**Background**
Integrators fit out fertilizer plants where people still stack 25 kg bags by hand. They need a floor-standing, single-column palletizing robot with its own bag gripper, to set between a customer's conveyor and one or two pallets. Every site has another layout, and some sites will want another tool.

**Goals**
- Stack 500 bags an hour, with a swing of 60° between conveyor and pallet.
- Carry a rated load of 100 kg in the gripper.
- Hold woven plastic bags 350 to 400 mm wide and up to 700 mm long.
- Lay bags anywhere from 1,100 to 2,200 mm from the column's axis, within 260° round it.
- Build stacks up to 1,800 mm above the floor, from pallets 150 mm high.
- Turn each bag by up to 90° either way.
- Keep hold of bag and load if mains or air fail.

**Constraints**
- Clear height is 4,000 mm. The base must stand within a circle of 1,400 mm.
- The site's 2-tonne forklift truck sets the robot in place.
- Supply is 380 V three-phase, with 7.15 kW of motors at most, and air at 6 bar.
- The air carries damp, corrosive dust; electrical parts need IP54.
- The pick-up rollers lie at a pitch of 140 mm with gaps of 60 mm, their tops 650 mm above the floor.
- Other tools must fit a flange to ISO 9409-1-125-6-M10.
- About 60 robots are built a year, and they sell in the middle of the market.
- The maker is a plate and welding shop with its own machining. Its largest mill travels 2.5 m, and edges of pieces over 300 mm long are dressed by hand.

# The design

**From bags an hour to forces**

1. **Cycle.** 500 bags an hour leave 7.2 s each. I plan 6.4 s: 2.0 s for each swing and 2.4 s for gripping, lifting and releasing. My mass estimates are 285 kg for the beam, 34 kg for trolley and wrist and 45 kg for the gripper. With 100 kg of load, 464 kg hang on the lift, and 179 kg ride out along the beam.

**Reaching over a pallet**

2. **A straight beam with a trolley under it.** The alternative is a folding arm. Hinged 0.4 m from the slew axis, it needs two links of at least 0.9 m. At a radius of 1,100 mm its elbow then stands over 0.8 m to one side, above the next pallet. The beam has its own price: its tip always sweeps a radius of about 2,870 mm.

3. **Two box tubes, 250 x 100 x 4, in S235.** At full reach load and own weight give about 7.2 kN m at the root. One tube has a section modulus of 167 cm³, so the pair sees 22 MPa, and under 30 MPa where the cable holes pierce one of them. Gussets and a 10 mm root tie join the tubes to the carriage plate. S235 yields at 235 MPa; the fatigue of the root welds is still to be worked out.

4. **A welded column, 500 x 400 mm.** The overhang is about 9 kN m, or some 5 MPa in the full section, so stiffness decides. The lift blocks stand 445 mm apart in height. 7.6 kN m / 0.445 m / 2 gives about 8.5 kN on each at rest, and about 14 kN when lift and slew accelerate. Size 45 blocks have a dynamic rating of about 77 kN.

**Lifting 464 kg with 3 kW**

5. **Chains and a counterweight.** The 14.3 N m motor, 30:1 worm gearbox and 101 mm sprocket radius give 14.3 x 30 x 0.78 / 0.101 = 3,300 N. Without a counterweight the lift needs 4,550 N all the time. Seventeen steel slabs with their fittings, about 257 kg, cut this to 2,030 N. A 150 mm lift in 0.5 s needs 2.4 m/s² on 721 kg, which brings the sum to 3,800 N; the drive's peak is 7,500 N. Two 16B chains share the load.

6. **End of the way down.** Landing at 0.7 m/s gives 114 J of motion, and 114 J more over the 25 mm stroke. The shock absorber takes 300 J.

**Swinging, and stopping the swing**

7. **Slew drive.** A 9.5 N m servo drives through a 32:1 reducer and an 18-tooth pinion on a 112-tooth ring: 199:1, or 1,700 N m rated. The arm's inertia is about 1,950 kg m². A swing of 60° in 2 s needs 1.05 rad/s², or 2,050 N m for the arm alone, and an estimated 2,770 N m with rotor and friction; the peak is 3,700 N m. Speeding up fills 2 s of each 6.4 s, which alone makes up to 1,550 N m rms. Braking adds to that, so the motor's heat has to be worked out against the rated torque.

8. **Slow zones.** The motor could slew at 90°/s, but the arm would then hold 2.4 kJ and need 43° to stop on its brake alone. With slow zones that long, from 105° on, a 60° swing to 130° would take 2.43 s and the cycle 2.4 + 2 x 2.43 = 7.26 s, over the 7.2 s allowed. So the driver caps the slew at 60°/s, which slows only swings of more than 60°. The arm then holds 1,070 J, still far too much for a buffer. It stops in 1,070 J / 3,700 N m = 17° on the motor, or 19° on its brake alone, once that has fallen in. Vanes trip slow-down switches at 120° each way, 30° before the buffers, and the arm goes on at 25°/s. That leaves 185 J for a 250 J buffer.

**Holding a woven bag**

9. **Fingers, not suction.** A woven bag leaks air, and suction ends with its supply. Two jaws of six stainless fingers close under the bag. The fingers are 30 mm wide at a pitch of 140, which leaves 15 mm a side between the rollers. The jaws slide in T-slots from 332 to 402 mm inside, and are set just under the bag's width to clamp it.

10. **Jaw cylinders of 50 mm bore.** They shut each jaw with 1,180 N x 66 mm = 78 N m. Half the rated load, all on the finger tips, needs 490 N x 0.134 m = 66 N m at rest. Spread over the fingers' length it needs less than half of that, which leaves room for the lift's acceleration. A check valve on each cylinder shuts the air in.

11. **Reach.** A 750 W servo on the trolley drives a module 2 pinion along a rack: 680 N rated, 2,000 N peak, 1 m/s. At the slew's 60°/s the trolley pulls outward with 179 x 1.05² x 2.53 = 500 N; at 90°/s it would be 1,120 N, hardly less than the motor's brake holds. The motor rides on the trolley, so its cables share the beam's cable chain with the wrist's.

12. **Wrist.** A 400 W servo and a 50:1 reducer give 58 N m. A quarter turn in 2 s needs about 13 N m. A crossed-roller bearing carries the gripper.

**Cables and hose**

13. Everything plugs in at the base. The cables lie there in a slack loop that winds with the slew, then rise through the slewing ring. One cable chain beside the column and one in the beam take those for the trolley onward. Hose and valve lead cross the wrist in a flat spiral.

**Making sixty a year**
- Plate is laser- or plasma-cut and welded; there are no casting patterns to pay for.
- Bearing and rail seats are machined after welding and stress relief.
- The lift rails need 2,728 mm of seat, more than the mill's travel. Each rail therefore has two pads, and the column is moved along once.
- The beam's 2,150 mm pads fit in one clamping.
- Trolley and gripper plates are aluminium, to keep moving mass down.
- Motors, reducers, slewing ring, guides, chains and cylinders are bought.

**Assembly and service**
- Stand the base on a high trestle, bolt on the ring from above and the column from below, fit the loop tray, then anchor the base.
- Lower in the slew drive on its plate. The play of the plate's bolts sets the backlash, and the drive lifts out whole.
- Build the beam on a bench and screw it to the lift blocks.
- Lower the counterweight into the column, fit the head, then hang the chains.
- Add gripper, covers, bellows and skirt.
- For work on the hoist, let the beam down on its shock absorber and wind two parking screws in under the counterweight.

**Check against the brief**
- 500 bags an hour: the motions allow 560 within 120° either side of the middle, but the slew motor's heat isn't settled. Beyond 120° the slew is held to 25°/s. A 60° swing to 130° takes 1.5 s up to there and 0.6 s beyond, so the cycle is 2.4 + 2 x 2.1 = 6.6 s, or 545 bags an hour. For the top layers the lift rises 1.1 m, which takes about 1.9 s of the 2 s swing, so there the rate is to be tested.
- 100 kg: met at rest, and in motion within the drives' peaks, by the workings above. Weld fatigue and the slew motor's heat come first, then a load test.
- Bags: met. Jaws set from 332 to 402 mm, and the fingers span 730 mm. Wider bags need another gripper.
- Radius: met, with 830 to 2,470 mm between the switches. Below 1,000 mm the controller must keep the gripper off base and column.
- 260°: met, 290°.
- Stack: met. Fingers rise to 2,030 mm and come down to 230 mm. They dip 28 mm as they open, so beside a laid bag they must let go from above it.
- Turning: met, 180° either way.
- Mains or air failure: to be tested. Lift, slew and reach have spring brakes; the wrist has none. The lift's must hold 2,030 N x 0.101 m / 30 = 6.8 N m and also stop the fall; its torque has yet to be specified. From full speed the slew's brake of 16 x 199 = 3,180 N m needs 1,070 J / 3,180 N m = 19° of the 30° before the buffer, plus 6° for each 0.1 s of delay. The reach brake holds 3.8 x 15 / 0.048 = 1,190 N against a pull of 500 N.
- Broken chains or head shaft: missed. Nothing holds the beam if both chains or the head shaft fail. The carriage needs an overspeed catch, as a broken head shaft leaves the chains taut; its grip, and its weight on the lift, have to be worked out.
- Height: met, 3,601 mm. Base: met, 1,200 mm.
- Forklift: mass met by estimate. The fork pockets lift the robot without its beam, about 1,290 kg. The whole is put at 1,655 kg, the sum of my estimates for its links, so weigh the first one. The base's 600 mm radius puts the load centre beyond the usual 500 mm, so check the truck's load chart.
- Supply: met, 7.15 kW. IP54: met by motors and boxes, at IP65; sockets, switches and valve must be ordered with a stated rating.
- Dust: the bellows covers the lift rails above the beam only; below it they rely on the blocks' wipers, which need a trial in the dust. Corrosion stays open: rails, rack, lift chains and many screws are bare or blackened steel, and need a coating or grade that stands fertilizer.
- Rollers and tool flange: met, with 15 mm a side, and six M10 on 125 mm round an 80 mm pilot.
- Price: not costed; the parts list must be priced against the middle of the market.

The model below lacks the catch. No robot may be released before it is in.

design.py (build123d, millimetres) builds the pieces and their assembly, and ends with product, the parts list, where each made piece names the folder of its shop programs. Its other words: bodies: what moves as one, the first standing still; joins: how the copies of a body hold; joints: a tree, each at 0 in the pose drawn; stops: copies that meet at the end of a range; loops: pins that close a linkage; couples: gears, screws, belts and cables; cables: drawn only; order: each copy with the way it comes from, and how far; show: about six seconds of the product at work; stands: false if it is held, hung or bolted down; mounted: what a wall, door or bench holds; slings: cloth or cord fast to two bodies; carries: the load of its use; yearly: how many are made in a year; spec: the ratings, loads, sizes and flows of such a product; drives: what moves each axis; tools: tool points with their payload; unit: two parts of one bought reducer or screw. Part 1 of 5:

FILE: design.py
"""Single-column bag palletizing robot: slew, lift, reach and wrist, with a clamshell finger gripper."""

from collections import namedtuple
from itertools import accumulate
from math import acos, asin, atan2, cos, degrees, hypot, pi, radians, sin, sqrt, tan

from build123d import *


def polar(radius, angle):
    return radius * cos(radians(angle)), radius * sin(radians(angle))


def bolt_circle(diameter, count, first=0):
    return [polar(diameter / 2, first + 360 * k / count) for k in range(count)]


def grid(us, vs):
    return [(u, v) for u in us for v in vs]


def about(size, middle=0):
    return middle - size / 2, middle + size / 2


# ---------------------------------------------------------------- sizes: general
SIDES = (-1, 1)
CLEAR = {3: 3.4, 4: 4.5, 5: 5.5, 6: 6.6, 8: 9, 10: 11, 12: 13.5, 14: 15.5, 16: 17.5, 20: 22}  # ISO 273
KEYS = {14: (5, 5, 3), 19: (6, 6, 3.5), 22: (6, 6, 3.5), 25: (8, 7, 4), 32: (10, 8, 5), 35: (10, 8, 5),
        40: (12, 8, 5), 42: (12, 8, 5), 45: (14, 9, 5.5)}  # DIN 6885, by shaft: width, height, depth in the shaft
FIT = 0.04  # comes off a shaft or pilot that slips into its bore
SHEET, END_WASHER_T = 2, 5
EDGE_BREAK = 0.3  # on cut edges that a hand meets
BUFFER, SLEW_BUFFER, BUFFER_STUD = 50, 63, (10, 12)  # cellular buffers, as long as they are wide; they give 70 %
SWITCH_L, SWITCH_GAP, SWITCH_NUT = 50, 2, 4  # flush M12 x 1 inductive switch with a range of 4
GLAND, SWITCH_GLAND, HOSE_AT, LEAD_AT = 25, 12, 4, -5.5  # M25 and M12 x 1.5, and the two holes of a twin insert
EARTH_LUG_T, EARTH_BARREL = 1, (12, 0, 14)  # angled ring terminal
LIP, SQUEEZE = 3, 0.5  # of rubber grommets, plugs and entry plates
BOARD = (60, 90, 1.6)
BOARD_HOLES, BOARD_LIFT = grid(about(50), about(80)), 10
TERMINALS = {"in": (0, -36), "out": (0, 36), "switch 1": (-22, 16), "switch 2": (-22, -16), "valve": (22, 20)}  # its plugs
LEADS = {"in": 8, "out": 8, "switch 1": 4, "switch 2": 4, "valve": 5}
BOX, BOX_WALL, BOX_LID, BOX_FOOT = (80, 110, 38), 2.5, 6, 4  # sealed box round each board
BOX_SCREWS, BOX_LID_SCREWS = grid([0], about(124)), grid(about(68), about(98))

# ---------------------------------------------------------------- sizes: bought units
Servo = namedtuple("Servo", "square flange pilot circle screw shaft shaft_l length cap cap_l plug plug_l elbow plugs")
SLEW_SERVO = Servo(130, 13, 110, 145, 8, 22, 55, 285, 90, 35, 34, 70, 40, ((-90, 150), (-90, 260)))
LIFT_SERVO = Servo(180, 18, 114.3, 200, 12, 35, 65, 350, 100, 70, 42, 65, 75, ((0, 60), (90, 120)))
REACH_SERVO = Servo(80, 8, 70, 90, 5, 19, 35, 120, 62, 15, 16, 22, 0, ((0, 50), (0, 95)))
WRIST_SERVO = Servo(60, 8, 50, 70, 4, 14, 30, 95, 48, 17, 16, 22, 0, ((-90, 35), (-90, 80)))
Reducer = namedtuple("Reducer", "d length pilot circle screw shaft shoulder tip end_screw key_l")
SLEW_REDUCER = Reducer(142, 190, 130, 165, 10, 40, 12, 88, 16, 70)  # its shaft and key
SLEW_RIM, SLEW_RIM_BOLTS = (185, 15), bolt_circle(SLEW_REDUCER.circle, 4)  # its flange
REACH_REDUCER = Reducer(90, 100, 68, 80, 6, 22, 20, 56, 8, 28)
WRIST_REDUCER = Reducer(90, 95, 90, 109, 5, 63, 10, 30, 6, 0)  # flange output
WRIST_RIM = 7
SLEW_RATIO, LIFT_RATIO, REACH_RATIO, WRIST_RATIO = 32, 30, 15, 50
Guide = namedtuple("Guide", "rail_w rail_h pitch screw sink_d sink_h height block_w block_l holes block_screw tapped")
LIFT_GUIDE = Guide(45, 38, 105, 12, 20, 17, 70, 86, 140, 60, 10, 17)  # HGH45CA
REACH_GUIDE = Guide(23, 22, 60, 6, 11, 9, 40, 48, 84, 35, 6, 8)  # HGH25CA
Pillow = namedtuple("Pillow", "bore height length bolts width foot hole housing ring short long")
HEAD_PILLOW = Pillow(45, 54, 190, 146, 54, 20, 17, 106, 58, 19, 30)  # UCP209
JAW_PILLOW = Pillow(25, 36.5, 140, 105, 38, 15, 13, 70, 35, 14, 21)  # UCP205
Chain = namedtuple("Chain", "pitch bend width height wall fixed moving fixed_end moving_end screw screw_at")
LIFT_CHAIN = Chain(85, 7, 120, 56, 9, 8, 5, 135, 90, 6, (110, 26))  # cable chain beside the column
REACH_CHAIN = Chain(46, 5, 50, 42, 5, 9, 12, 50, 50, 5, (35, 35))  # cable chain in the beam
BRACKET_T = 6  # of the cable chains' end brackets

# ---------------------------------------------------------------- sizes: base, from the floor
FLANGE_D, FLANGE_BORE, FLANGE_T = 1200, 830, 25
RIBS, RIB_T, RIB_FIRST, RIB_REACH = 10, 12, 28, 155
ANCHORS = bolt_circle(1090, RIBS, RIB_FIRST - 180 / RIBS)
SET_ANCHORS = ANCHORS[:4] + ANCHORS[6:]  # the two holes under the beam stay empty
SHELL_D, SHELL_T, SHELL_H, RIB_H = 860, 6, 221, 205
DECK_D, DECK_BORE, DECK_T = 884, 560, 20
DECK_Z = FLANGE_T + SHELL_H
DECK_TOP = DECK_Z + DECK_T
NECK, NECK_WALL, NECK_SPAN, NECK_Z, NECK_ANGLE = (200, 120), 5, (400, 455), 135, 46  # cable inlet
HAND_HOLE, HAND_HOLE_TURN, HAND_HOLE_SCREWS = (244, 164), 360 / RIBS, grid(about(220), about(140))  # to the cable loop
WINDOW_HALF = degrees(asin((NECK[0] / 2 + 0.3) / (SHELL_D / 2 - SHELL_T)))  # cut in the flat, so its sides are radial
WINDOW_SPAN = about(NECK[1] + 0.4, NECK_Z - FLANGE_T + 0.2)
PANEL_T, AIR_INLET = 8, (70, 0)
SOCKETS = [(-25, -26), (-25, 26)]  # power and signals
POWER_PINS, SIGNAL_PINS = ([(y + 15 * (k - 2), z) for k in range(5)] for y, z in SOCKETS)  # where the cables leave them
SWITCH_PINS, PANEL_EARTHS = grid((-34, -42, -50, -58), [38]), grid([70], about(72))
SOCKET_HOLES, SOCKET_WINDOW = grid(about(103), about(32)), (86, 35)  # size 16B bulkhead housing
RING_BORE, RING_BALLS, RING_FOOT, RING_H, RING_STEP, RING_SINK, SEAT = 458, 560, 650, 70, 10, 17, 3
OUTER_BOLTS, INNER_BOLTS = bolt_circle(616, 24, 7.5), bolt_circle(494, 24, 7.5)
RING_Z, RING_GAP = DECK_TOP - SEAT, RING_H + RING_STEP - 2 * SEAT
DECK_SEAT, TABLE_SEAT = RING_FOOT + 0.4, (RING_BORE - 6, RING_BALLS - 1.6)  # they pilot the two rings
SLEW_MODULE, RING_TEETH, SLEW_TEETH, SLEW_FACE, SLEW_PINION_H, SLEW_PLAY = 6, 112, 18, (-98, -38), 98, 0.25
SLEW_X = SLEW_MODULE * (RING_TEETH + SLEW_TEETH) / 2
SLEW_RANGE, SLEW_OVERRUN, SLEW_LEAD = 145, 5, 4  # a dog meets its buffer after the overrun, and its limit switch by the lead earlier
STOP_R, STOP_W, POST_T, POST_H, POST_BUFFER, DOG_T = 392, 65, 50, 68, 38, 40  # post and dogs bear 100 kN
DOG_H, BUFFER_TIP = RING_GAP - SWITCH_NUT - SWITCH_GAP, POST_T / 2 + SLEW_BUFFER
SLOW_FROM, SLOW_SWITCH, VANE_R, VANE_T, VANE_ARC = 120, 172, 351, 5, 37  # past SLOW_FROM a vane covers a slow-down switch
SLEW_SWITCHES = [polar(radius, side * angle) for radius, angle in
                 ((STOP_R, 180 - degrees(asin(BUFFER_TIP / STOP_R)) - SLEW_LEAD), (VANE_R, SLOW_SWITCH)) for side in SIDES]
DECK_DRAINS = bolt_circle(740, 4, 45)
LOOP_TRAY_D, TRAY_TAB, TRAY_TAB_ANGLES, TRAY_SCREW_R = FLANGE_BORE - 4, (44, 30, 8), range(0, 360, 60), 395
SLACK_RADII, SLACK_CORNERS, SLACK_PITCH = (310, 140), 9, 13  # the cables' slack loop, which lies on that tray

# ---------------------------------------------------------------- sizes: column, from the top of the turntable
TABLE_D, TABLE_T, TABLE_BORE = 916, 30, 376
TABLE_TOP = RING_Z + RING_H + RING_STEP - SEAT + TABLE_T
TABLE_PORTS = [(-290, 205), (-295, -150), (-15, -415), (-15, 415)]  # for grease gun and lifting hooks
TABLE_PORTS += [polar(hypot(*OUTER_BOLTS[0]), side * 25) for side in SIDES]  # over the outer ring's screws
TABLE_DRAINS = grid([150], about(800))
TABLE_PORT_D, DRAIN_D = 32, 9
PINION_WAY, SLEW_PLATE, SLEW_PLATE_T, SLEW_PLATE_BOLTS = 124, (196, 256), 12, grid((-45, 25), about(220))
SKIRT_T, SKIRT_H, SKIRT_SCREWS = 3, 95, (-12, -37)
SKIRT_SEAMS, SKIRT_ARC = (138, 318), 179.8  # two halves, which come off sideways
TAB_ANGLES, TAB = [*range(45, 360, 45), *(seam + 3 for seam in SKIRT_SEAMS)], (10, 30, 50)
COLUMN_X, COLUMN_Y, COLUMN_H, FRONT_T, WALL = 500, 400, 2905, 8, 5
SIDE_SPAN = (-COLUMN_X / 2 + FRONT_T, COLUMN_X / 2 - WALL)
INSIDE_Y = COLUMN_Y / 2 - WALL
DIAPHRAGMS, DIAPHRAGM_T = (220, 1375, 2529), 6
COLUMN_BOARD, COLUMN_EARTH = (160, 116), (110, 70)  # on the diaphragms
RISER_WAY = (90, 220), (-170, 40)  # the diaphragms' window, and the cables' lanes in it
SLEW_LANES, TRUNK_LANE, SWITCH_LANES, EARTH_LANE = grid([115], (-145, -120)), (170, 20), [(135, 22), (110, 15)], (130, -10)
SWITCH_BRACKET_X, SWITCH_BRACKET_T, SWITCH_GLAND_X = -240, 8, 60  # of the lift switches, on the hatch side
HATCHES, HATCH = [(135, z + 145) for z in DIAPHRAGMS], (150, 220)
HATCH_HOLES = grid(about(HATCH[0] + 24), about(HATCH[1] + 24))
SLEW_GLANDS = grid([-135], (430, 540))
FORK, FORK_WALL, FORK_CORNER, FORK_Z = (200, 100), 6, 1.5, 110  # they lift the robot without its beam
FORK_BOLTS, FORK_PAD_T = range(-190, 191, 95), 20
RAIL_Y, RAIL_Z, RAIL_L, RAIL_FIRST, RAIL_SCREWS = 165, 92, 2700, 52, 26
PAD_W, PAD_T, PAD_END, PAD_SHOULDER = 50, 18, 30, 4
PAD_PITCH, PAD_GAP = RAIL_SCREWS // 2 * LIFT_GUIDE.pitch, 2  # two pads under each rail, for the gantry mill's travel
RAIL_CAP_H = 4
RAIL_X = -COLUMN_X / 2 - PAD_T
RAIL_HOLES = [RAIL_FIRST + k * LIFT_GUIDE.pitch for k in range(RAIL_SCREWS)]
RAIL_STOP_D, RAIL_STOP_H = 24, 8
LUG_AT, LUG_T = (-50, 1915), 20
LUG_RIB, LUG_RIB_SPAN = (16, 25), (DIAPHRAGMS[1] + DIAPHRAGM_T + 2, DIAPHRAGMS[2] - 2)  # backs the wall behind each lug
TOP_FLANGE, HEAD_BOLTS, HEAD_BOLT_OUT = (70, 15), (-180, 0, 180), 42
KNEE, KNEE_T, KNEE_X = 65, 8, 242  # under each end of the top flanges
HOOD_X, HOOD_Z, HOOD_H, HOOD_OUT, HOOD_BEVEL, HOOD_FOOT = (93, 183), 1468, 248, 145, 55, 36
HOOD_SCREWS, HOOD_SCREW_OUT = (26, 124, 222), 22
TROUGH_X, TROUGH_Z, TROUGH_H, TROUGH_OUT, TROUGH_T = 186, 845, 250, 144, 3
TROUGH_SCREWS = grid([28], about(170, TROUGH_H / 2))
LOOP_AT = (-38, -275, 715)  # middle of the cable chain's bend
LIFT_RANGE, LIFT_LEAD = (-575, 1325), 50  # from shock absorber to top buffers; each limit switch trips by the lead earlier

# ---------------------------------------------------------------- sizes: head, from the axis of the head shaft
HEAD_SPAN, HEAD_W, HEAD_T = (-195, 455), 550, 12
SHAFT_X, PEDESTAL = -205, (190, 50, 69.5)
SHAFT_H = PEDESTAL[2] + HEAD_PILLOW.height
PILLOW_Y, GEARBOX_Y = 80, -192
WORM_CENTRES, WORM_D, WORM_BORE, WORM_HUB, WORM_FLANGE, GEARBOX = 100, 50, 42, 150, 170, (224, 130, 270)
GEARBOX_FLOAT, COVER_Y, COVER_D, COVER_BORE = 4, WORM_HUB / 2 - 3, 180, 104  # the gearbox hangs on the shaft, clear of the head plate
COVER_BOLTS, COVER_TAPPED, COVER_SINK = bolt_circle(150, 8, 22.5), 20, 2.24 * 10  # for ISO 10642 M10
TORQUE_EYE, TORQUE_ARM_T, TORQUE_LUG_T, BUSH = (250, -60), 10, 15, (12, 40, 30)
TORQUE_ARM_L, TORQUE_ARM_HOLDS = hypot(*TORQUE_EYE), grid((110, 205), [0])  # two holes hold it on the mill
TORQUE_ARM_BOLTS = [polar(hypot(x, z), degrees(atan2(z, x) - atan2(*TORQUE_EYE[::-1]))) for x, z in COVER_BOLTS]
PILLOW_BOLTS = grid(about(HEAD_PILLOW.bolts), about(2 * PILLOW_Y))
CHAIN_PITCH, ROLLER_D, CHAIN_PIN, CHAIN_INSIDE, CHAIN_PLATES, CHAIN_Y = 25.4, 15.88, 8.28, 17, 7.2, 25  # ISO 606 16B-1
SPROCKET_TEETH, SPROCKET_D, TOOTH_W, SPROCKET_HUB = 25, 216, 16, 80
SPROCKET_R = CHAIN_PITCH / 2 / sin(pi / SPROCKET_TEETH)
SPROCKET_KEY_L, WORM_KEY_L = 90, 110
GUARD_R, GUARD_Y, GUARD_FOOT = 140, (-50, 125), 28
GUARD_SCREWS = grid(about(2 * GUARD_R + 34), (-20, 95))
HEAD_GLANDS = grid([400], (-155, -37))
BELLOWS_X, BELLOWS_W, BELLOWS_DEPTH, BELLOWS_FRAME, BELLOWS_RIM = -405, 494, 105, 3, 24
PLEATS, FOLD_W = 33, 35  # two folds make a pleat; they draw out to 2310, and the lowest beam needs 2230
LOW_PLEATS = (7,) * 6 + (30, 36, 42, 48, 52, 55, 58, 60, 62)  # pitches from the beam up: its weight packs the lowest pleats shut
BELLOWS_TOP_SCREWS = grid((25, 80), about(BELLOWS_W + 26))

# ---------------------------------------------------------------- sizes: counterweight
SLAB, SLABS = (250, 320, 25), 17
WEIGHT_X, WEIGHT_H = SHAFT_X + SPROCKET_R, SLABS * SLAB[2]
TIE_RODS, TIE_ROD_L = grid([0], about(180)), 490
TRACK, TRACK_SPAN = (10, 25), (200, 2700)  # guide bars
SHOE, SHOE_Y, SHOE_SCREWS = (64, 58, 20), 128, grid(about(36), [14])
SHOE_PLAY, SHOE_SET = (2, 3), 3  # to a track's flanks and tip, for the welded column's errors, and how far a shoe can be set each way
PARKING_PAD, PARKING_PITCH, PARKING_OUT = (230, 20, 40), 190, 90
KEEPER_T = 4
ANCHOR_SHANK, ANCHOR_EYE, ANCHOR_SET = 65, 22, 25  # chain anchor: thread, eye and adjustment
ANCHOR_HEAD, ANCHOR_TONGUE, ANCHOR_COLLAR, ANCHOR_BORE = 32, 25, 8, 8.4  # the tongue is as wide as an inner link of ISO 606 16B

# ---------------------------------------------------------------- sizes: beam, from the middle of its root's lower edge
BEAM_Z, BEAM_L, BEAM_W, BEAM_H, BEAM_BEVEL, COVER_BEND = 1280, 2500, 440, 320, 50, 6
CARRIAGE_T, CARRIAGE_SPAN, BLOCK_ROWS, BLOCK_SEAT = 20, (-155, 420), (-80, 365), 3
BEAM_X = RAIL_X - LIFT_GUIDE.height - CARRIAGE_T + BLOCK_SEAT
LIFT_BLOCKS = grid(about(2 * RAIL_Y), BLOCK_ROWS)
CARRIAGE_HOLES = [p for y, z in LIFT_BLOCKS for p in grid(about(LIFT_GUIDE.holes, y), about(LIFT_GUIDE.holes, z))]
CARRIAGE_WINDOW, CARRIAGE_VENTS = (about(170), (20, 250)), grid(about(310), [140])
STOP_BLOCK, STOP_BLOCK_Z, ABSORBER_AT = (95, 50, 100), -180, (70, 25)  # on the carriage's far edge
ABSORBER_D, ABSORBER_L, ABSORBER_STROKE, ABSORBER_NUT, ABSORBER_HOLE = 36, 180, 25, (41, 8), 45
CARRIAGE_NECK, COLLAR_H = 416, 16  # the plate is narrower inside the bellows, whose lower frame lies on its shoulders
BELLOWS_Z = BEAM_H + 1 + COLLAR_H
COLLAR_SCREW_Z = BELLOWS_Z - COLLAR_H / 2
WIPER_GUARD, WIPER_GUARD_SCREWS = (75, 34), grid([CARRIAGE_T / 2], (9, 25))  # from the carriage plate's lower near corner
CHAIN_LUG, CHAIN_LUG_Z, TOP_STOP, TOP_STOP_T = (65, 220, 25), 280, (-295, 85), 20
SLAB_ANCHORS, LUG_ANCHORS = (grid([x], about(2 * CHAIN_Y)) for x in (0, SHAFT_X - SPROCKET_R - BEAM_X - CARRIAGE_T))
CHAIN_LINKS = (70, 12, 39)  # up from the carriage, round the sprocket, down to the counterweight: 121, both ends connecting links
LUG_TOP = BEAM_Z + CHAIN_LUG_Z + CHAIN_LUG[2]
CHAIN_DROPS = [links * CHAIN_PITCH - SPROCKET_R * cos(pi * CHAIN_LINKS[1] / SPROCKET_TEETH) for links in CHAIN_LINKS[::2]]  # of its end pins
END_LINKS = 4
WEIGHT_Z = COLUMN_H + HEAD_T + SHAFT_H - CHAIN_DROPS[1] - ANCHOR_EYE - ANCHOR_SET - WEIGHT_H
PARKING_Z = round(WEIGHT_Z - LIFT_RANGE[0]) - 10  # just under the counterweight when the beam is down
PARKING_SCREWS = grid(about(PARKING_PITCH, round(WEIGHT_X)), [PARKING_Z])
LIFT_SWITCHES = [BEAM_Z - TABLE_TOP + STOP_BLOCK_Z + z for z in (LIFT_RANGE[0] + LIFT_LEAD, LIFT_RANGE[1] - LIFT_LEAD + STOP_BLOCK[2])]
GIRDER, GIRDER_WALL, GIRDER_Y, GIRDER_Z = (100, 250), 4, 155, 56
END_T, TIP_BAR = 6, 35
GIRDER_L = BEAM_L - SHEET - TIP_BAR - END_T
TIES, TIE = range(-280, -2100, -600), (50, 370, 10)
ROOT_TIE = (120, 406, TIE[2])
GUSSET_Y, GUSSET_T, GUSSET_L, GUSSET_H, GUSSET_SLOPE = 165, 10, 600, 201, 18
GUSSET_LIP = (620, 55, GUSSET_T)  # along the sloping edge; it stands outward, as the trolley runs between the gussets
DRIVER_WAY = (70, 14)  # slots in the lip, in line with the lower blocks' outer screws
TIP_SCREWS = grid((-135, 0, 135), [22])
COVER_SCREW = (-160, 105)
PORTS, PORT_D, LID_ARM, LID_SWING = grid((-765, -640), [162]), 32, 36, 34  # grease ports with round swing lids
LID_D, LID_EAR = 38, 15
LID_SCREWS = [(x, z + LID_ARM) for x, z in PORTS]
BOSS_D, BOSS_L, BOSS_LEAD = 30, BEAM_W / 2 - SHEET - GIRDER_Y - GIRDER[0] / 2, 1  # the cover slides on over their chamfers
DUCT_X, DUCT_OUT, DUCT_Z, DUCT_BEVEL, DUCT_T, DUCT_FLOOR = (-110, 98), 125, 250, 30, 3, 12
DUCT_SCREWS = (-25, -70)
BEAM_EARTH = (32, -9)  # on the duct's floor
CABLE_WAYS, CABLE_WAY_D = grid((-37, -81), [276]), 36
REACH_RAIL_Y, REACH_RAIL_X, REACH_RAIL_L, REACH_SCREWS = 128, -2360, 2140, 36
REACH_HOLES = [20 + k * REACH_GUIDE.pitch for k in range(REACH_SCREWS)]
REACH_PAD_T, REACH_PAD_W, RACK_PAD_W, REACH_PAD_L, REACH_SHOULDER = 12, 30, 60, 2150, 3
REACH_MODULE, REACH_TEETH, REACH_FACE, REACH_PINION_H, REACH_PLAY = 2, 48, (-28, -4), 36, 0.15
RACK, RACK_TEETH, RACK_AHEAD, RACK_Y, RACK_BOLT_Y = 24, 296, 164, -77, -13  # RACK_Y: its pitch line
RACK_PITCH = pi * REACH_MODULE
RACK_HOLES = [55 + 125 * k for k in range(15)]
TRAY_SPAN, TRAY, TRAY_Z = (-2200, -120), (57, 30, 3), 80
INNER_LOOP = (-1660, 74)  # middle of the inner cable chain's bend
STOP_BAR, REACH_BUFFER = (20, 280, 52), (40, 26)
RADIUS, RADII = 1550, (770, 2530)  # of the wrist axis: as it stands, and at the two buffers
REACH_LEAD = 60  # each limit switch meets its flag so much earlier

# ---------------------------------------------------------------- sizes: trolley, from the wrist axis on top of its plate
TROLLEY_SPAN, TROLLEY_W, TROLLEY_T, TROLLEY_SINK, TROLLEY_SINK_D = (-200, 290), 304, 20, 6.5, 11
TROLLEY_X, TROLLEY_Z = -RADIUS - BEAM_X, GIRDER_Z - REACH_PAD_T - REACH_GUIDE.height
REACH_BLOCKS = grid(about(200), about(2 * REACH_RAIL_Y))
TROLLEY_HOLES = [p for x, y in REACH_BLOCKS for p in grid(about(REACH_GUIDE.holes, x), about(REACH_GUIDE.holes, y))]
BLOCK_DOWELS = [(x, y + REACH_GUIDE.block_w / 2 + 5) for x, y in REACH_BLOCKS if y < 0]  # the blocks beside the rack bear on them
BLOCK_DOWEL_SINK = 13  # they pass under the heads of the rack's screws
DRIVE_AT = (150, RACK_Y + REACH_MODULE * REACH_TEETH / 2)
RACK_X = TROLLEY_X + DRIVE_AT[0] - RACK_AHEAD * RACK_PITCH
BRIDGE, BRIDGE_POSTS, BRIDGE_POST_H = (150, 90, 12), grid(about(124), about(60)), 50
POST_D, POST_SPIGOT, POST_SOCKET = 22, 14, 5  # the posts' spigots set the pinion's distance from the rack
STRIKER, STRIKER_SCREWS, REACH_SWITCH, REACH_SWITCH_OUT = (50, 50, 50), grid(about(30), about(30)), (0, 34), 32
FLAG = (BUFFER + STRIKER[0] / 2 + REACH_LEAD, 8, 30)
STRIKERS = [(end - side * STRIKER[0] / 2, REACH_BUFFER[0]) for side, end in zip(SIDES, TROLLEY_SPAN)]
MAST_AT, MAST_W, MAST_T, MAST_SCREWS = (122, 36), 70, 6, grid(about(40), [30])
TROLLEY_BOARD, HOSE_WAY = (-104, 0), (182, 38)
HOUSING_D, HOUSING_H, HOUSING_RIM, HOUSING_RIM_T = 246, 64, 288, 20
HOUSING_SPIGOT, HOUSING_WEB = 8, 8  # it is centred by the same bore as the reducer
HOUSING_BOLTS = [polar(134, quarter + side * 15) for quarter in range(0, 360, 90) for side in SIDES]
CROSS_BORE, CROSS_ROLLERS, CROSS_D, CROSS_H, CROSS_SINK = 90, 148, 210, 25, 9  # RU148X
CROSS_OUTER, CROSS_INNER = bolt_circle(187, 12), bolt_circle(112, 12, 15)
OUTPUT_BOLTS, OUTPUT_PILOT, SHIM_T = bolt_circle(50, 6), 31.5, 0.5
TOOL_D, TOOL_H, TOOL_PILOT, TOOL_RECESS = 160, 28, 80, 10  # ISO 9409-1-125-6-M10
TOOL_BOLTS, TOOL_DOWEL, DOWEL_L, DOWEL_SINK = bolt_circle(125, 6), polar(62.5, -90), 20, 9.5

# ---------------------------------------------------------------- sizes: gripper, from the middle of the tool flange
MOUNT, MOUNT_RECESS = (320, 220, 15), 4
SPIRAL_WAY, SPIRAL_RADII, SPIRAL_CORNERS = (-96, 0), (147, 103), 19  # hose and lead, wound round the tool flange
PROFILE, PROFILE_L, PROFILE_X, SLOT_LIP = (45, 60), 480, 137.5, 5
PROFILE_Z = -MOUNT[2] - PROFILE[1] / 2
MOUNT_SCREWS = grid(about(2 * PROFILE_X), about(170))
# Each jaw slides out by up to 35 in the T-slots, with its cylinder: 332 to 402 inside, set just under the width of a 25 kg bag to clamp it
JAW_Y, JAW_SHAFT_L, JAW_SWING = 140, 520, 40
JAW_Z = PROFILE_Z - PROFILE[1] / 2 - JAW_PILLOW.height
ARM_X, ARM_T, ARM_IN, ARM_OUT, JAW_KEY_L = 240, 20, 42, 64, 28
BAR, BAR_DROPS = (770, 8, 30), (116, 231)
FINGERS, FINGER_PITCH, FINGER_W, FINGER_T, FINGER_DROP, FINGER_L = 6, 140, 30, 8, 306, 168
FINGER_XS = [(k - (FINGERS - 1) / 2) * FINGER_PITCH for k in range(FINGERS)]
CYLINDER_X, CYLINDER_BORE, STROKE, TAIL_Y, PIN_D, PIN_PLAY = 195, 50, 50, 185, 12, 0.2
JAW_KEYS = (-ARM_X, -CYLINDER_X, ARM_X)
BARREL, PISTON_AT, CYLINDER_PORTS, PORT_DROP, EYE_W, CLEVIS_W = (25, 195), 130, (40, 180), 42, 20, 40
PORT_THREAD, PORT_SEAT, CHECK_VALVE, CHECK_VALVE_L = (13.16, 1.337), 30, 18, 30  # G1/4, and the banjo valve in it
LEVER_EYE = (-STROKE / 2, PROFILE_Z - JAW_Z)
CYLINDER_L = TAIL_Y + JAW_Y - LEVER_EYE[0]
CLIP_D, CLIP_W, CLIP_END = 9, 1.15, 4  # groove for DIN 6799 size 9, and the pin's length from it
TAIL_T, TAIL_SCREWS, TAIL_THREAD = CYLINDER_X - EYE_W / 2 - PROFILE_X - PROFILE[0] / 2, (22, 44), (10, 16)
VALVE, VALVE_Y, VALVE_SCREWS, VALVE_PORTS = (170, 35, 22), 92, grid([0], about(22)), (-31, -14, 14, 31)


# ---------------------------------------------------------------- features
def across(axis, level=0):
    """Sketch plane square to an axis; its coordinates are the two other axes in order. On "Y" it extrudes toward -y."""
    return {"X": Plane.YZ.offset(level), "Y": Plane.XZ.offset(-level), "Z": Plane.XY.offset(level)}[axis]


def spot(axis, point, level):
    u, v = point
    return {"X": (level, u, v), "Y": (u, level, v), "Z": (u, v, level)}[axis]


def block(xs, ys, zs, mode=Mode.ADD):
    with Locations(tuple(sum(span) / 2 for span in (xs, ys, zs))):
        Box(*(abs(b - a) for a, b in (xs, ys, zs)), mode=mode)


def boss(d, span, points=((0, 0),), axis="Z", mode=Mode.ADD):
    with Locations(*(spot(axis, p, sum(span) / 2) for p in points)):
        Cylinder(d / 2, abs(span[1] - span[0]), rotation={"X": (0, 90, 0), "Y": (90, 0, 0), "Z": (0, 0, 0)}[axis], mode=mode)


def holes(d, span, points=((0, 0),), axis="Z"):
    boss(d, span, points, axis, Mode.SUBTRACT)


def outline(*corners):
    """A face through corners (u, v) or (u, v, radius)."""
    if sum(a[0] * b[1] - a[1] * b[0] for a, b in zip(corners, corners[1:] + corners[:1])) < 0:
        corners = corners[::-1]
    face = Face(Wire.make_polygon([c[:2] for c in corners]))
    for u, v, radius in (c for c in corners if len(c) == 3):
        face = face.fillet_2d(radius, [face.vertices().sort_by_distance((u, v, 0))[0]])
    return face


def prism(face, span, axis="Z", mode=Mode.ADD):
    extrude(across(axis, span[0]) * face, amount=span[1] - span[0], dir=spot(axis, (0, 0), 1), mode=mode)


def break_rims(*faces):
    chamfer([edge for face in faces for edge in face.edges()], EDGE_BREAK)


def cut_edges(sheet):
    """The edges that the cut leaves on both skins of a bent sheet."""
    def is_cut(face):
        return 2 * face.area / face.outer_wire().length < SHEET

    rims = {edge for face in sheet.faces() if is_cut(face) for edge in face.edges()}
    return [edge for face in sheet.faces() if not is_cut(face) for edge in face.edges() if edge in rims]


def hexagon(flats):
    return outline(*bolt_circle(flats / cos(pi / 6), 6))


def folded(thickness, radius, *corners):
    """Section of a bent sheet; the metal lies to the left of the corners."""
    points = [Vector(*c) for c in corners]
    ways = [(b - a).normalized() for a, b in zip(points, points[1:])]
    near, far = [], []
    for point, before, after in zip(points, ways[:1] + ways, ways + ways[-1:]):
        other = point + Vector(0, 0, 1).cross(before + after) * (thickness / (1 + before.dot(after)))
        turn = before.cross(after).Z
        near.append((point.X, point.Y, radius + thickness * (turn > 0))[:3 if turn else 2])
        far.append((other.X, other.Y, radius + thickness * (turn < 0))[:3 if turn else 2])
    return outline(*near, *far[::-1])


def turned(*corners, mode=Mode.ADD):
    """Revolves corners (diameter, z) or (diameter, z, chamfer) about Z."""
    points, section = [Vector(c[0] / 2, c[1]) for c in corners], []
    for k, corner in enumerate(corners):
        neighbours = (points[k - 1], points[(k + 1) % len(points)])
        section += [points[k] + (p - points[k]).normalized() * corner[2] for p in neighbours] if corner[2:] else [points[k]]
    revolve(Plane.XZ * outline(*((p.X, p.Y) for p in section)), Axis.Z, mode=mode)


def countersink(d, mouth, level, way, points=((0, 0),)):
    """A 90 degree cone from the mouth at a level down to a hole of d; way is 1 on a top face, -1 underneath."""
    depth = (mouth - d) / 2
    with Locations(*((*p, level - way * depth / 2) for p in points)):
        Cone(*(d / 2, mouth / 2)[::way], depth, mode=Mode.SUBTRACT)


def key_face(shaft, length, middle=0):
    """Outline of a DIN 6885 A key that lies along the second coordinate."""
    with BuildSketch(mode=Mode.PRIVATE) as key:
        with Locations((0, middle)):
            SlotOverall(length, KEYS[shaft][0], rotation=90)
    return key.face()


def key_span(shaft):
    _, height, depth = KEYS[shaft]
    return shaft / 2 - depth, shaft / 2 - depth + height


def keyway_top(shaft):
    return key_span(shaft)[1] + 0.3


def keyway(shaft, span):
    """DIN 6885 keyway on the +x side of a bore along Z."""
    block((0, keyway_top(shaft)), about(KEYS[shaft][0]), span, Mode.SUBTRACT)


def key_seat(shaft, length, middle):
    prism(key_face(shaft, length, middle), key_span(shaft), "X", Mode.SUBTRACT)


def gear(module, teeth, play):
    """Involute spur gear of 20 degrees with the root that a hob leaves; one tooth lies on +x, and play comes off the tooth."""
    pitch, step, slope, nose = module * teeth / 2, 360 / teeth, radians(20), 0.2 * module
    sunk, thick = 1.25 * module - nose, pi * module / 2 - play

    def root(lean):
        along, radial = sunk * tan(lean) + nose * sin(lean), pitch - sunk - nose * cos(lean)
        rolled = thick / 2 + sunk * (tan(slope) + tan(lean)) + nose / cos(slope)
        return hypot(along, radial), degrees(rolled / pitch - atan2(along, radial))

    def involute(radius):
        roll = acos(pitch * cos(slope) / radius)
        return radius, degrees(thick / 2 / pitch + tan(slope) - slope - tan(roll) + roll)

    flank, edges = [root(radians(lean)) for lean in (0, 20, 38, 52, 63, 70)], []
    flank += [involute(flank[-1][0] + (pitch + module - flank[-1][0]) * k / 5) for k in range(1, 6)]
    (low, foot), (tip, land) = flank[0], flank[-1]
    for mid in (k * step for k in range(teeth)):
        edges += [Edge.make_spline([Vector(polar(r, mid + side * a)) for r, a in flank]) for side in SIDES]
        edges.append(Edge.make_three_point_arc(*(polar(tip, mid + a) for a in (-land, 0, land))))
        edges.append(Edge.make_three_point_arc(*(polar(low, mid + a) for a in (foot, step / 2, step - foot))))
    return Face(Wire(edges))


def box_tube(size, wall, corner=2):
    """Hollow section; its corner radius is two walls to EN 10219, and one and a half to EN 10210."""
    with BuildSketch(mode=Mode.PRIVATE) as section:
        RectangleRounded(*size, corner * wall)
        RectangleRounded(size[0] - 2 * wall, size[1] - 2 * wall, (corner - 1) * wall, mode=Mode.SUBTRACT)
    return section.face()


def oblong(us, vs, radius):
    return outline(*((u, v, radius) for u, v in ((us[0], vs[0]), (us[1], vs[0]), (us[1], vs[1]), (us[0], vs[1]))))


def shifted(points, *origins):
    return [(u + a, v + b) for a, b in origins for u, v in points]


def bend_radius(chain):
    return chain.pitch / 2 / sin(pi / 2 / chain.bend)


def chain_screws(chain, end):
    """(y, z) of the two screws in a cable chain's fixed (0) or moving (1) end."""
    return grid(about(chain.width / 2), [(chain.fixed, chain.moving)[end] * chain.pitch + chain.screw_at[end]])


# ---------------------------------------------------------------- made pieces: base
def make_base_flange():
    with BuildPart() as flange:
        boss(FLANGE_D, (0, FLANGE_T))
        break_rims(*flange.faces().filter_by(Axis.Z))
        holes(FLANGE_BORE, (0, FLANGE_T))
        holes(26, (0, FLANGE_T), ANCHORS)
    return flange.part


def make_base_shell():
    with BuildPart() as shell:
        boss(SHELL_D, (0, SHELL_H))
        holes(SHELL_D - 2 * SHELL_T, (0, SHELL_H))
        window = outline((0, 0), polar(SHELL_D, -WINDOW_HALF), polar(SHELL_D, WINDOW_HALF))
        for turn in (0, HAND_HOLE_TURN):  # for cable inlet and hand hole
            prism(Rot(0, 0, turn) * window, WINDOW_SPAN, mode=Mode.SUBTRACT)
    return shell.part


def make_base_rib():
    with BuildPart() as rib:
        top = (DECK_D - SHELL_D) / 2 + 6
        corners = (0, 14), (14, 0), (RIB_REACH, 0), (RIB_REACH, 6), (top, RIB_H), (0, RIB_H)
        prism(outline(*corners), about(RIB_T), "Y")
    return rib.part


def make_base_deck():
    with BuildPart() as deck:
        through = (0, DECK_T)
        boss(DECK_D, through)
        break_rims(*deck.faces().filter_by(Axis.Z))
        holes(DECK_BORE, through)
        holes(DECK_SEAT, (DECK_T - SEAT, DECK_T))
        holes(16, through, OUTER_BOLTS)
        holes(12, through, SLEW_SWITCHES)
        holes(DRAIN_D, through, DECK_DRAINS)
    return deck.part


def make_inlet_neck():
    with BuildPart() as neck:
        prism(box_tube(NECK, NECK_WALL), (0, NECK_SPAN[1] - NECK_SPAN[0]), "X")
    return neck.part


def make_inlet_panel():
    with BuildPart() as panel:
        with BuildSketch(across("X")):
            RectangleRounded(NECK[0] + 16, NECK[1] + 16, 12)
            with Locations(*SOCKETS):
                RectangleRounded(*SOCKET_WINDOW, 3, mode=Mode.SUBTRACT)
        extrude(amount=PANEL_T)
        holes(4, (0, PANEL_T), shifted(SOCKET_HOLES, *SOCKETS), "X")
        holes(16, (0, PANEL_T), [AIR_INLET], "X")
        holes(6, (0, PANEL_T), PANEL_EARTHS, "X")
    return panel.part


def make_hand_hole_frame():
    with BuildPart() as frame:
        with BuildSketch(across("X")):
            RectangleRounded(*HAND_HOLE, 12)
            RectangleRounded(*(size - 2 * NECK_WALL for size in NECK), NECK_WALL, mode=Mode.SUBTRACT)
        extrude(amount=PANEL_T)
        holes(6, (0, PANEL_T), HAND_HOLE_SCREWS, "X")
    return frame.part


def make_hand_hole_cover():
    with BuildPart() as cover:
        prism(oblong(*(about(size) for size in HAND_HOLE), 12), (0, SHEET), "X")
        holes(CLEAR[6], (0, SHEET), HAND_HOLE_SCREWS, "X")
    return cover.part


def make_stop_post():
    with BuildPart() as post:
        block(about(STOP_W), about(POST_T), (0, POST_H))
        for side in SIDES:
            holes(BUFFER_STUD[0], (side * POST_T / 2, side * (POST_T / 2 - 20)), [(0, POST_BUFFER)], "Y")
    return post.part


def make_tray_tab():
    with BuildPart() as tab:
        block((-16, TRAY_TAB[0] - 16), about(TRAY_TAB[1]), (0, TRAY_TAB[2]))
        holes(8, (0, TRAY_TAB[2]))
    return tab.part


def make_loop_tray():
    with BuildPart() as tray:
        boss(LOOP_TRAY_D, (-SHEET, 0))
        break_rims(*tray.faces().filter_by(Axis.Z))
        holes(CLEAR[8], (-SHEET, 0), [polar(TRAY_SCREW_R, angle) for angle in TRAY_TAB_ANGLES])
    return tray.part


# ---------------------------------------------------------------- made pieces: turntable and slew drive
def make_turntable():
    with BuildPart() as table:
        through = (-TABLE_T, 0)
        boss(TABLE_D, through)
        break_rims(*table.faces().filter_by(Axis.Z))
        holes(TABLE_BORE, through)
        with BuildSketch(across("Z", -TABLE_T)):
            Circle(TABLE_SEAT[1] / 2)
            Circle(TABLE_SEAT[0] / 2, mode=Mode.SUBTRACT)
        extrude(amount=SEAT, mode=Mode.SUBTRACT)
        holes(16, (-TABLE_T, -4), INNER_BOLTS)
        holes(PINION_WAY, through, [(SLEW_X, 0)])
        holes(12, (5 - TABLE_T, 0), shifted(SLEW_PLATE_BOLTS, (SLEW_X, 0)))
        holes(TABLE_PORT_D, through, TABLE_PORTS)
        holes(DRAIN_D, through, TABLE_DRAINS)
    return table.part


def make_slew_drive_plate():
    with BuildPart() as plate:  # the play of its four bolts sets the backlash; the drive lifts out on it, pinion and all
        through, x, y = (0, SLEW_PLATE_T), SLEW_PLATE[0] / 2, SLEW_PLATE[1] / 2
        half = [(x, 40, 20), (42, y, 15), (-64, y, 15), (-x, 40, 20)]
        prism(outline(*half, *((u, -v, r) for u, v, r in half[::-1])), through)
        holes(SLEW_REDUCER.pilot, through)
        countersink(SLEW_REDUCER.pilot, SLEW_REDUCER.pilot + 2, SLEW_PLATE_T, 1)
        holes(SLEW_REDUCER.screw, through, SLEW_RIM_BOLTS)
        holes(CLEAR[12], through, SLEW_PLATE_BOLTS)
    return plate.part


def make_slew_dog():
    with BuildPart() as dog:
        block(about(STOP_W), about(DOG_T), (-DOG_H, 0))
    return dog.part


def make_slew_vane():
    with BuildPart() as vane:
        with BuildSketch(Plane.XZ), Locations((VANE_R, -DOG_H / 2)):
            Rectangle(VANE_T, DOG_H)
        revolve(axis=Axis.Z, revolution_arc=VANE_ARC)
    return vane.part


def make_skirt_tab():
    with BuildPart() as tab:
        block((-TAB[0], 0), about(TAB[1]), (-TAB[2], 0))
        holes(8, (-TAB[0], 0), grid([0], SKIRT_SCREWS), "X")
    return tab.part


def skirt_half(seam):
    with BuildPart() as skirt:
        with BuildSketch(Plane.XZ.rotated((0, 0, seam))), Locations(((TABLE_D - SKIRT_T) / 2, -SKIRT_H / 2)):
            Rectangle(SKIRT_T, SKIRT_H)
        revolve(axis=Axis.Z, revolution_arc=SKIRT_ARC)
        break_rims(*skirt.faces().filter_by(GeomType.CYLINDER))
        with Locations(*(Rot(0, 0, a) * Pos(TABLE_D / 2, 0, z) for a, z in grid(TAB_ANGLES, SKIRT_SCREWS))):
            Cylinder(CLEAR[8] / 2, 4 * SKIRT_T, rotation=(0, 90, 0), mode=Mode.SUBTRACT)
    return skirt.part


def make_near_skirt():
    return skirt_half(SKIRT_SEAMS[0])


def make_far_skirt():
    return skirt_half(SKIRT_SEAMS[1])


def pinion(reducer, module, teeth, play, face, height):
    """Keyed pinion; z = 0 lies against the shoulder of the reducer's shaft, and face is the span of its teeth."""
    bore, seat, hub = reducer.shaft, reducer.tip - reducer.shoulder, 2 * reducer.shaft
    with BuildPart() as wheel:
        prism(gear(module, teeth, play), face)
        turned((0, -height), (hub, -height, 1), (hub, 0, 1), (0, 0))
        holes(bore, (-height, 0))
        if height > seat:  # the end washer is sunk
            holes(bore + 14, (-height, -seat))
        countersink(bore, bore + 2, 0, 1)
        keyway(bore, (-seat, 0))
    return wheel.part


def make_slew_pinion():
    return pinion(SLEW_REDUCER, SLEW_MODULE, SLEW_TEETH, SLEW_PLAY, SLEW_FACE, SLEW_PINION_H)


def end_washer(shaft, screw, thickness):
    with BuildPart() as washer:
        turned((CLEAR[screw], 0), (shaft + 12, 0), (shaft + 12, thickness, 0.5), (CLEAR[screw], thickness))
    return washer.part


def make_slew_end_washer():
    return end_washer(SLEW_REDUCER.shaft, SLEW_REDUCER.end_screw, END_WASHER_T)


# ---------------------------------------------------------------- made pieces: column
def make_column_front():
    with BuildPart() as front:
        block((0, FRONT_T), about(COLUMN_Y), (0, COLUMN_H))
        break_rims(front.faces().sort_by(Axis.X)[0])
    return front.part


def make_column_back():
    with BuildPart() as back:
        block((0, WALL), about(COLUMN_Y), (0, COLUMN_H))
        break_rims(back.faces().sort_by(Axis.X)[-1])
        holes(GLAND, (0, WALL), SLEW_GLANDS, "X")
    return back.part


def hood_screws():
    return grid((HOOD_X[0] - HOOD_SCREW_OUT, HOOD_X[1] + HOOD_SCREW_OUT), [HOOD_Z + z for z in HOOD_SCREWS])


def make_column_chain_side():
    with BuildPart() as side:
        block(SIDE_SPAN, (0, WALL), (0, COLUMN_H))
        prism(oblong((125, 178), (HOOD_Z + 65, HOOD_Z + 190), 20), (0, WALL), "Y", Mode.SUBTRACT)  # cable way
        holes(CLEAR[16], (0, WALL), grid(FORK_BOLTS, [FORK_Z]), "Y")
        holes(5, (0, WALL), hood_screws() + shifted(TROUGH_SCREWS, (TROUGH_X, TROUGH_Z)), "Y")
    return side.part


def make_column_hatch_side():
    with BuildPart() as side:
        block(SIDE_SPAN, (0, WALL), (0, COLUMN_H))
        with BuildSketch(across("Y", WALL)):
            with Locations(*HATCHES):
                RectangleRounded(*HATCH, 25)
        extrude(amount=WALL, mode=Mode.SUBTRACT)
        holes(CLEAR[16], (0, WALL), grid(FORK_BOLTS, [FORK_Z]), "Y")
        holes(5, (0, WALL), shifted(HATCH_HOLES, *HATCHES), "Y")
        holes(CLEAR[20], (0, WALL), PARKING_SCREWS, "Y")
        holes(SWITCH_GLAND, (0, WALL), grid([SWITCH_GLAND_X], LIFT_SWITCHES), "Y")
    return side.part


def make_hatch():
    with BuildPart() as hatch:
        prism(oblong(about(HATCH[0] + 48), about(HATCH[1] + 48), 12), (0, SHEET), "Y")
        holes(CLEAR[5], (0, SHEET), HATCH_HOLES, "Y")
    return hatch.part


def make_diaphragm():
    with BuildPart() as diaphragm:
        back, clip = SIDE_SPAN[1], 10
        half = [(35, 170, 8), (-60, 170), (-60, INSIDE_Y), (back - clip, INSIDE_Y), (back, INSIDE_Y - clip)]
        prism(outline(*half, *((x, -y, *r) for x, y, *r in half[::-1])), (0, DIAPHRAGM_T))  # open for the counterweight
        prism(oblong(*RISER_WAY, 25), (0, DIAPHRAGM_T), mode=Mode.SUBTRACT)
        holes(6, (0, DIAPHRAGM_T), [COLUMN_EARTH])
        holes(4, (0, DIAPHRAGM_T), shifted(BOX_SCREWS, COLUMN_BOARD))
    return diaphragm.part


def make_switch_bracket():
    with BuildPart() as bracket:
        out = ABSORBER_AT[1] + 16
        prism(outline((0, -16), (out, -16, 8), (out, 16, 8), (0, 16)), (0, SWITCH_BRACKET_T), "X")
        holes(12, (0, SWITCH_BRACKET_T), [(ABSORBER_AT[1], 0)], "X")
    return bracket.part


def make_parking_pad():
    with BuildPart() as pad:  # for work on the hoist the beam is let down, and two screws are wound in under the counterweight
        block(about(PARKING_PAD[0]), (0, PARKING_PAD[1]), about(PARKING_PAD[2]))
        holes(16, (0, PARKING_PAD[1]), grid(about(PARKING_PITCH), [0]), "Y")
    return pad.part


def make_weight_track():
    with BuildPart() as track:
        block(about(TRACK[0]), about(TRACK[1]), (0, TRACK_SPAN[1] - TRACK_SPAN[0]))
    return track.part


def make_lift_rail_pad():
    with BuildPart() as pad:  # the rail lies against a shoulder, milled with its seat on the welded column
        length, (edge, shoulder) = (-PAD_END, PAD_PITCH - PAD_END - PAD_GAP), about(LIFT_GUIDE.rail_w)
        block(length, (edge, edge + PAD_W), (-PAD_T, PAD_SHOULDER))
        block(length, (edge, shoulder), (0, PAD_SHOULDER), Mode.SUBTRACT)
        holes(LIFT_GUIDE.screw, (-PAD_T, 0), grid(RAIL_HOLES[:RAIL_SCREWS // 2], [0]))
    return pad.part


def make_rail_stop():
    with BuildPart() as stop:  # it keeps the loose blocks on the rail; the shock absorber ends its stroke short of it
        spigot, sunk, bore = LIFT_GUIDE.sink_d - 0.2, -LIFT_GUIDE.sink_h, CLEAR[12]
        turned((bore, sunk), (spigot, sunk, 0.5), (spigot, 0.2), (RAIL_STOP_D, 0.2), (RAIL_STOP_D, RAIL_STOP_H, 1), (bore, RAIL_STOP_H))
    return stop.part


def make_top_stop():
    with BuildPart() as stop:
        root = -COLUMN_X / 2 - TOP_STOP[0]
        prism(outline((root, -25), (root, 25), (-28, 25, 12), (-28, -25, 12)), (0, TOP_STOP_T))
        holes(BUFFER_STUD[0], (0, TOP_STOP_T))
    return stop.part


def make_top_flange():
    with BuildPart() as flange:
        block(about(COLUMN_X), (0, TOP_FLANGE[0]), (-TOP_FLANGE[1], 0))
        break_rims(flange.faces().sort_by(Axis.Y)[-1])
        holes(CLEAR[10], (-TOP_FLANGE[1], 0), grid(HEAD_BOLTS, [HEAD_BOLT_OUT]))
    return flange.part


def make_flange_knee():
    with BuildPart() as knee:
        prism(outline((0, -10), (0, -KNEE), (6, -KNEE), (KNEE, -6), (KNEE, 0), (10, 0)), about(KNEE_T), "X")
    return knee.part


def make_lifting_lug():
    with BuildPart() as lug:
        prism(outline((0, -50), (40, -50, 20), (105, 10, 34), (70, 75, 34), (0, 45)), about(LUG_T), "X")
        holes(36, about(LUG_T), [(58, 26)], "X")
    return lug.part


def make_lug_rib():
    with BuildPart() as rib:
        block(about(LUG_RIB[0]), about(LUG_RIB[1]), (0, LUG_RIB_SPAN[1] - LUG_RIB_SPAN[0]))
    return rib.part

def make_fork_pocket():
    with BuildPart() as pocket:
        prism(box_tube(FORK, FORK_WALL, FORK_CORNER), about(COLUMN_X), "X")
        break_rims(*pocket.faces().filter_by(Axis.X))
        holes(CLEAR[16], (-FORK[0] / 2, 0), grid(FORK_BOLTS, [0]), "Y")
    return pocket.part


def make_fork_pad():
    with BuildPart() as pad:
        block(SIDE_SPAN, about(FORK_PAD_T), about(60))
        holes(16, about(FORK_PAD_T), grid(FORK_BOLTS, [0]), "Y")
    return pad.part


def hood_cheek(mirrored):
    with BuildPart() as cheek:
        prism(folded(SHEET, SHEET, (-HOOD_FOOT, -SHEET), (0, -SHEET), (0, -HOOD_OUT)), (0, HOOD_H))
        bevel = outline((-HOOD_OUT, HOOD_H - HOOD_BEVEL), (HOOD_BEVEL - HOOD_OUT, HOOD_H), (-HOOD_OUT, HOOD_H))
        prism(bevel, (0, SHEET), "X", Mode.SUBTRACT)
        holes(CLEAR[5], (-SHEET, 0), grid([-HOOD_SCREW_OUT], HOOD_SCREWS), "Y")
        if mirrored:  # the rear cheek carries the cable chain
            chain_at = (LOOP_AT[1] + COLUMN_Y / 2, LOOP_AT[2] - HOOD_Z)
            holes(CLEAR[6], (0, SHEET), shifted(chain_screws(LIFT_CHAIN, 0), chain_at), "X")
            mirror(about=Plane.YZ, mode=Mode.REPLACE)
    return cheek.part


def make_hood_front():
    return hood_cheek(False)


def make_hood_rear():
    return hood_cheek(True)


def make_hood_band():
    with BuildPart() as band:
        corners = (0, HOOD_H), (HOOD_BEVEL - HOOD_OUT, HOOD_H), (-HOOD_OUT, HOOD_H - HOOD_BEVEL), (-HOOD_OUT, 0)
        prism(folded(SHEET, SHEET, *corners), (SHEET, HOOD_X[1] - HOOD_X[0] - SHEET), "X")
    return band.part


def make_chain_trough():
    with BuildPart() as trough:
        corners = (45, 0), (0, 0), (0, TROUGH_T - TROUGH_OUT), (-58, TROUGH_T - TROUGH_OUT)
        prism(folded(TROUGH_T, TROUGH_T, *corners), (0, TROUGH_H))
        fillet(trough.edges().filter_by(Axis.Y).group_by(Axis.X)[0], 15)
        holes(CLEAR[5], (-TROUGH_T, 0), TROUGH_SCREWS, "Y")
    return trough.part


# ---------------------------------------------------------------- made pieces: head and counterweight
def make_head_plate(dressed=True):
    with BuildPart() as plate:
        through = (-HEAD_T, 0)
        with BuildSketch():
            add(oblong(HEAD_SPAN, about(HEAD_W), 6))
            with Locations(*grid(about(2 * SPROCKET_R), [0])):  # chain ways
                RectangleRounded(44, 94, 8, mode=Mode.SUBTRACT)
        extrude(amount=-HEAD_T)
        holes(10, through, grid([x - SHAFT_X for x in HEAD_BOLTS], about(COLUMN_Y + 2 * HEAD_BOLT_OUT)))
        holes(6, through, GUARD_SCREWS + shifted(BELLOWS_TOP_SCREWS, (BELLOWS_X - SHAFT_X, 0)))
        holes(GLAND, through, HEAD_GLANDS)
        if dressed:
            break_rims(*plate.faces().filter_by(Axis.Z))
    return plate.part


def make_pedestal():
    with BuildPart() as pedestal:  # both are ground level on the welded head plate
        block(about(PEDESTAL[0]), about(PEDESTAL[1]), (0, PEDESTAL[2]))
        holes(14, (PEDESTAL[2] - 32, PEDESTAL[2]), grid(about(HEAD_PILLOW.bolts), [0]))
    return pedestal.part


def make_torque_arm():
    with BuildPart() as arm:  # z = 0 lies away from the gearbox, and the eye on +x
        through, eye = (0, TORQUE_ARM_T), [(TORQUE_ARM_L, 0)]
        with BuildSketch() as plan:
            Circle(COVER_D / 2 + 6)
            with Locations((TORQUE_ARM_L / 2, 0)):
                SlotCenterToCenter(TORQUE_ARM_L, BUSH[1] + 28)
            fillet(plan.vertices().filter_by_position(Axis.X, COVER_D / 4, TORQUE_ARM_L / 2), 20)
        extrude(amount=TORQUE_ARM_T)
        break_rims(*arm.faces().filter_by(Axis.Z))
        holes(COVER_BORE, through)
        holes(DRAIN_D, through, TORQUE_ARM_HOLDS)
        holes(BUSH[1], through, eye)
        countersink(BUSH[1], BUSH[1] + 2, TORQUE_ARM_T, 1, eye)
        holes(CLEAR[10], through, TORQUE_ARM_BOLTS)
        countersink(CLEAR[10], COVER_SINK, 0, -1, TORQUE_ARM_BOLTS)
    return arm.part


def make_torque_lug():
    with BuildPart() as lug:
        foot = -SHAFT_H - TORQUE_EYE[1]
        prism(outline((-40, foot), (40, foot), (20, 22, 14), (-20, 22, 14)), (0, TORQUE_LUG_T), "Y")
        holes(CLEAR[12], (0, TORQUE_LUG_T), axis="Y")
    return lug.part


def make_head_shaft():
    with BuildPart() as shaft:
        journal, stub = HEAD_PILLOW.bore - FIT / 2, WORM_BORE - FIT / 2
        end, shoulder = about(WORM_HUB, GEARBOX_Y)
        turned((0, end + 2), (stub, end + 2, 1), (stub, shoulder), (journal, shoulder, 0.3), (journal, -shoulder, 1), (0, -shoulder))
        key_seat(HEAD_PILLOW.bore, SPROCKET_KEY_L, 0)
        key_seat(WORM_BORE, WORM_KEY_L, GEARBOX_Y)
        holes(12, (end, end + 34))
    return shaft.part


def sprocket_gap():
    """The gap on +x, from its lower flank to its upper: flank's top, seat's start, bottom, seat's end, flank's top."""
    seat, flank = 0.505 * ROLLER_D, 25
    x, y = polar(seat, 90 + flank)
    along, out = polar(24, flank)
    return [(SPROCKET_R + u, v) for u, v in ((x + along, -y - out), (x, -y), (-seat, 0), (x, y), (x + along, y + out))]


def make_sprocket():
    with BuildPart() as sprocket:
        bore, rim = HEAD_PILLOW.bore, TOOTH_W / 2
        half = [(bore, CHAIN_Y, 1), (SPROCKET_HUB, CHAIN_Y, 1), (SPROCKET_HUB, rim), (SPROCKET_D - 22, rim), (SPROCKET_D, rim - 2.5)]
        turned(*half, *((d, -z, *c) for d, z, *c in half[::-1]))
        gap = sprocket_gap()
        with BuildSketch(mode=Mode.PRIVATE) as cutter:
            with BuildLine():
                ThreePointArc(*gap[1:4])
                Polyline(gap[3], gap[4], gap[0], gap[1])
            make_face()
        with BuildSketch():
            add([cutter.face().rotate(Axis.Z, 360 * k / SPROCKET_TEETH) for k in range(SPROCKET_TEETH)])
        extrude(amount=rim, both=True, mode=Mode.SUBTRACT)
        keyway(bore, about(2 * CHAIN_Y))
    return sprocket.part
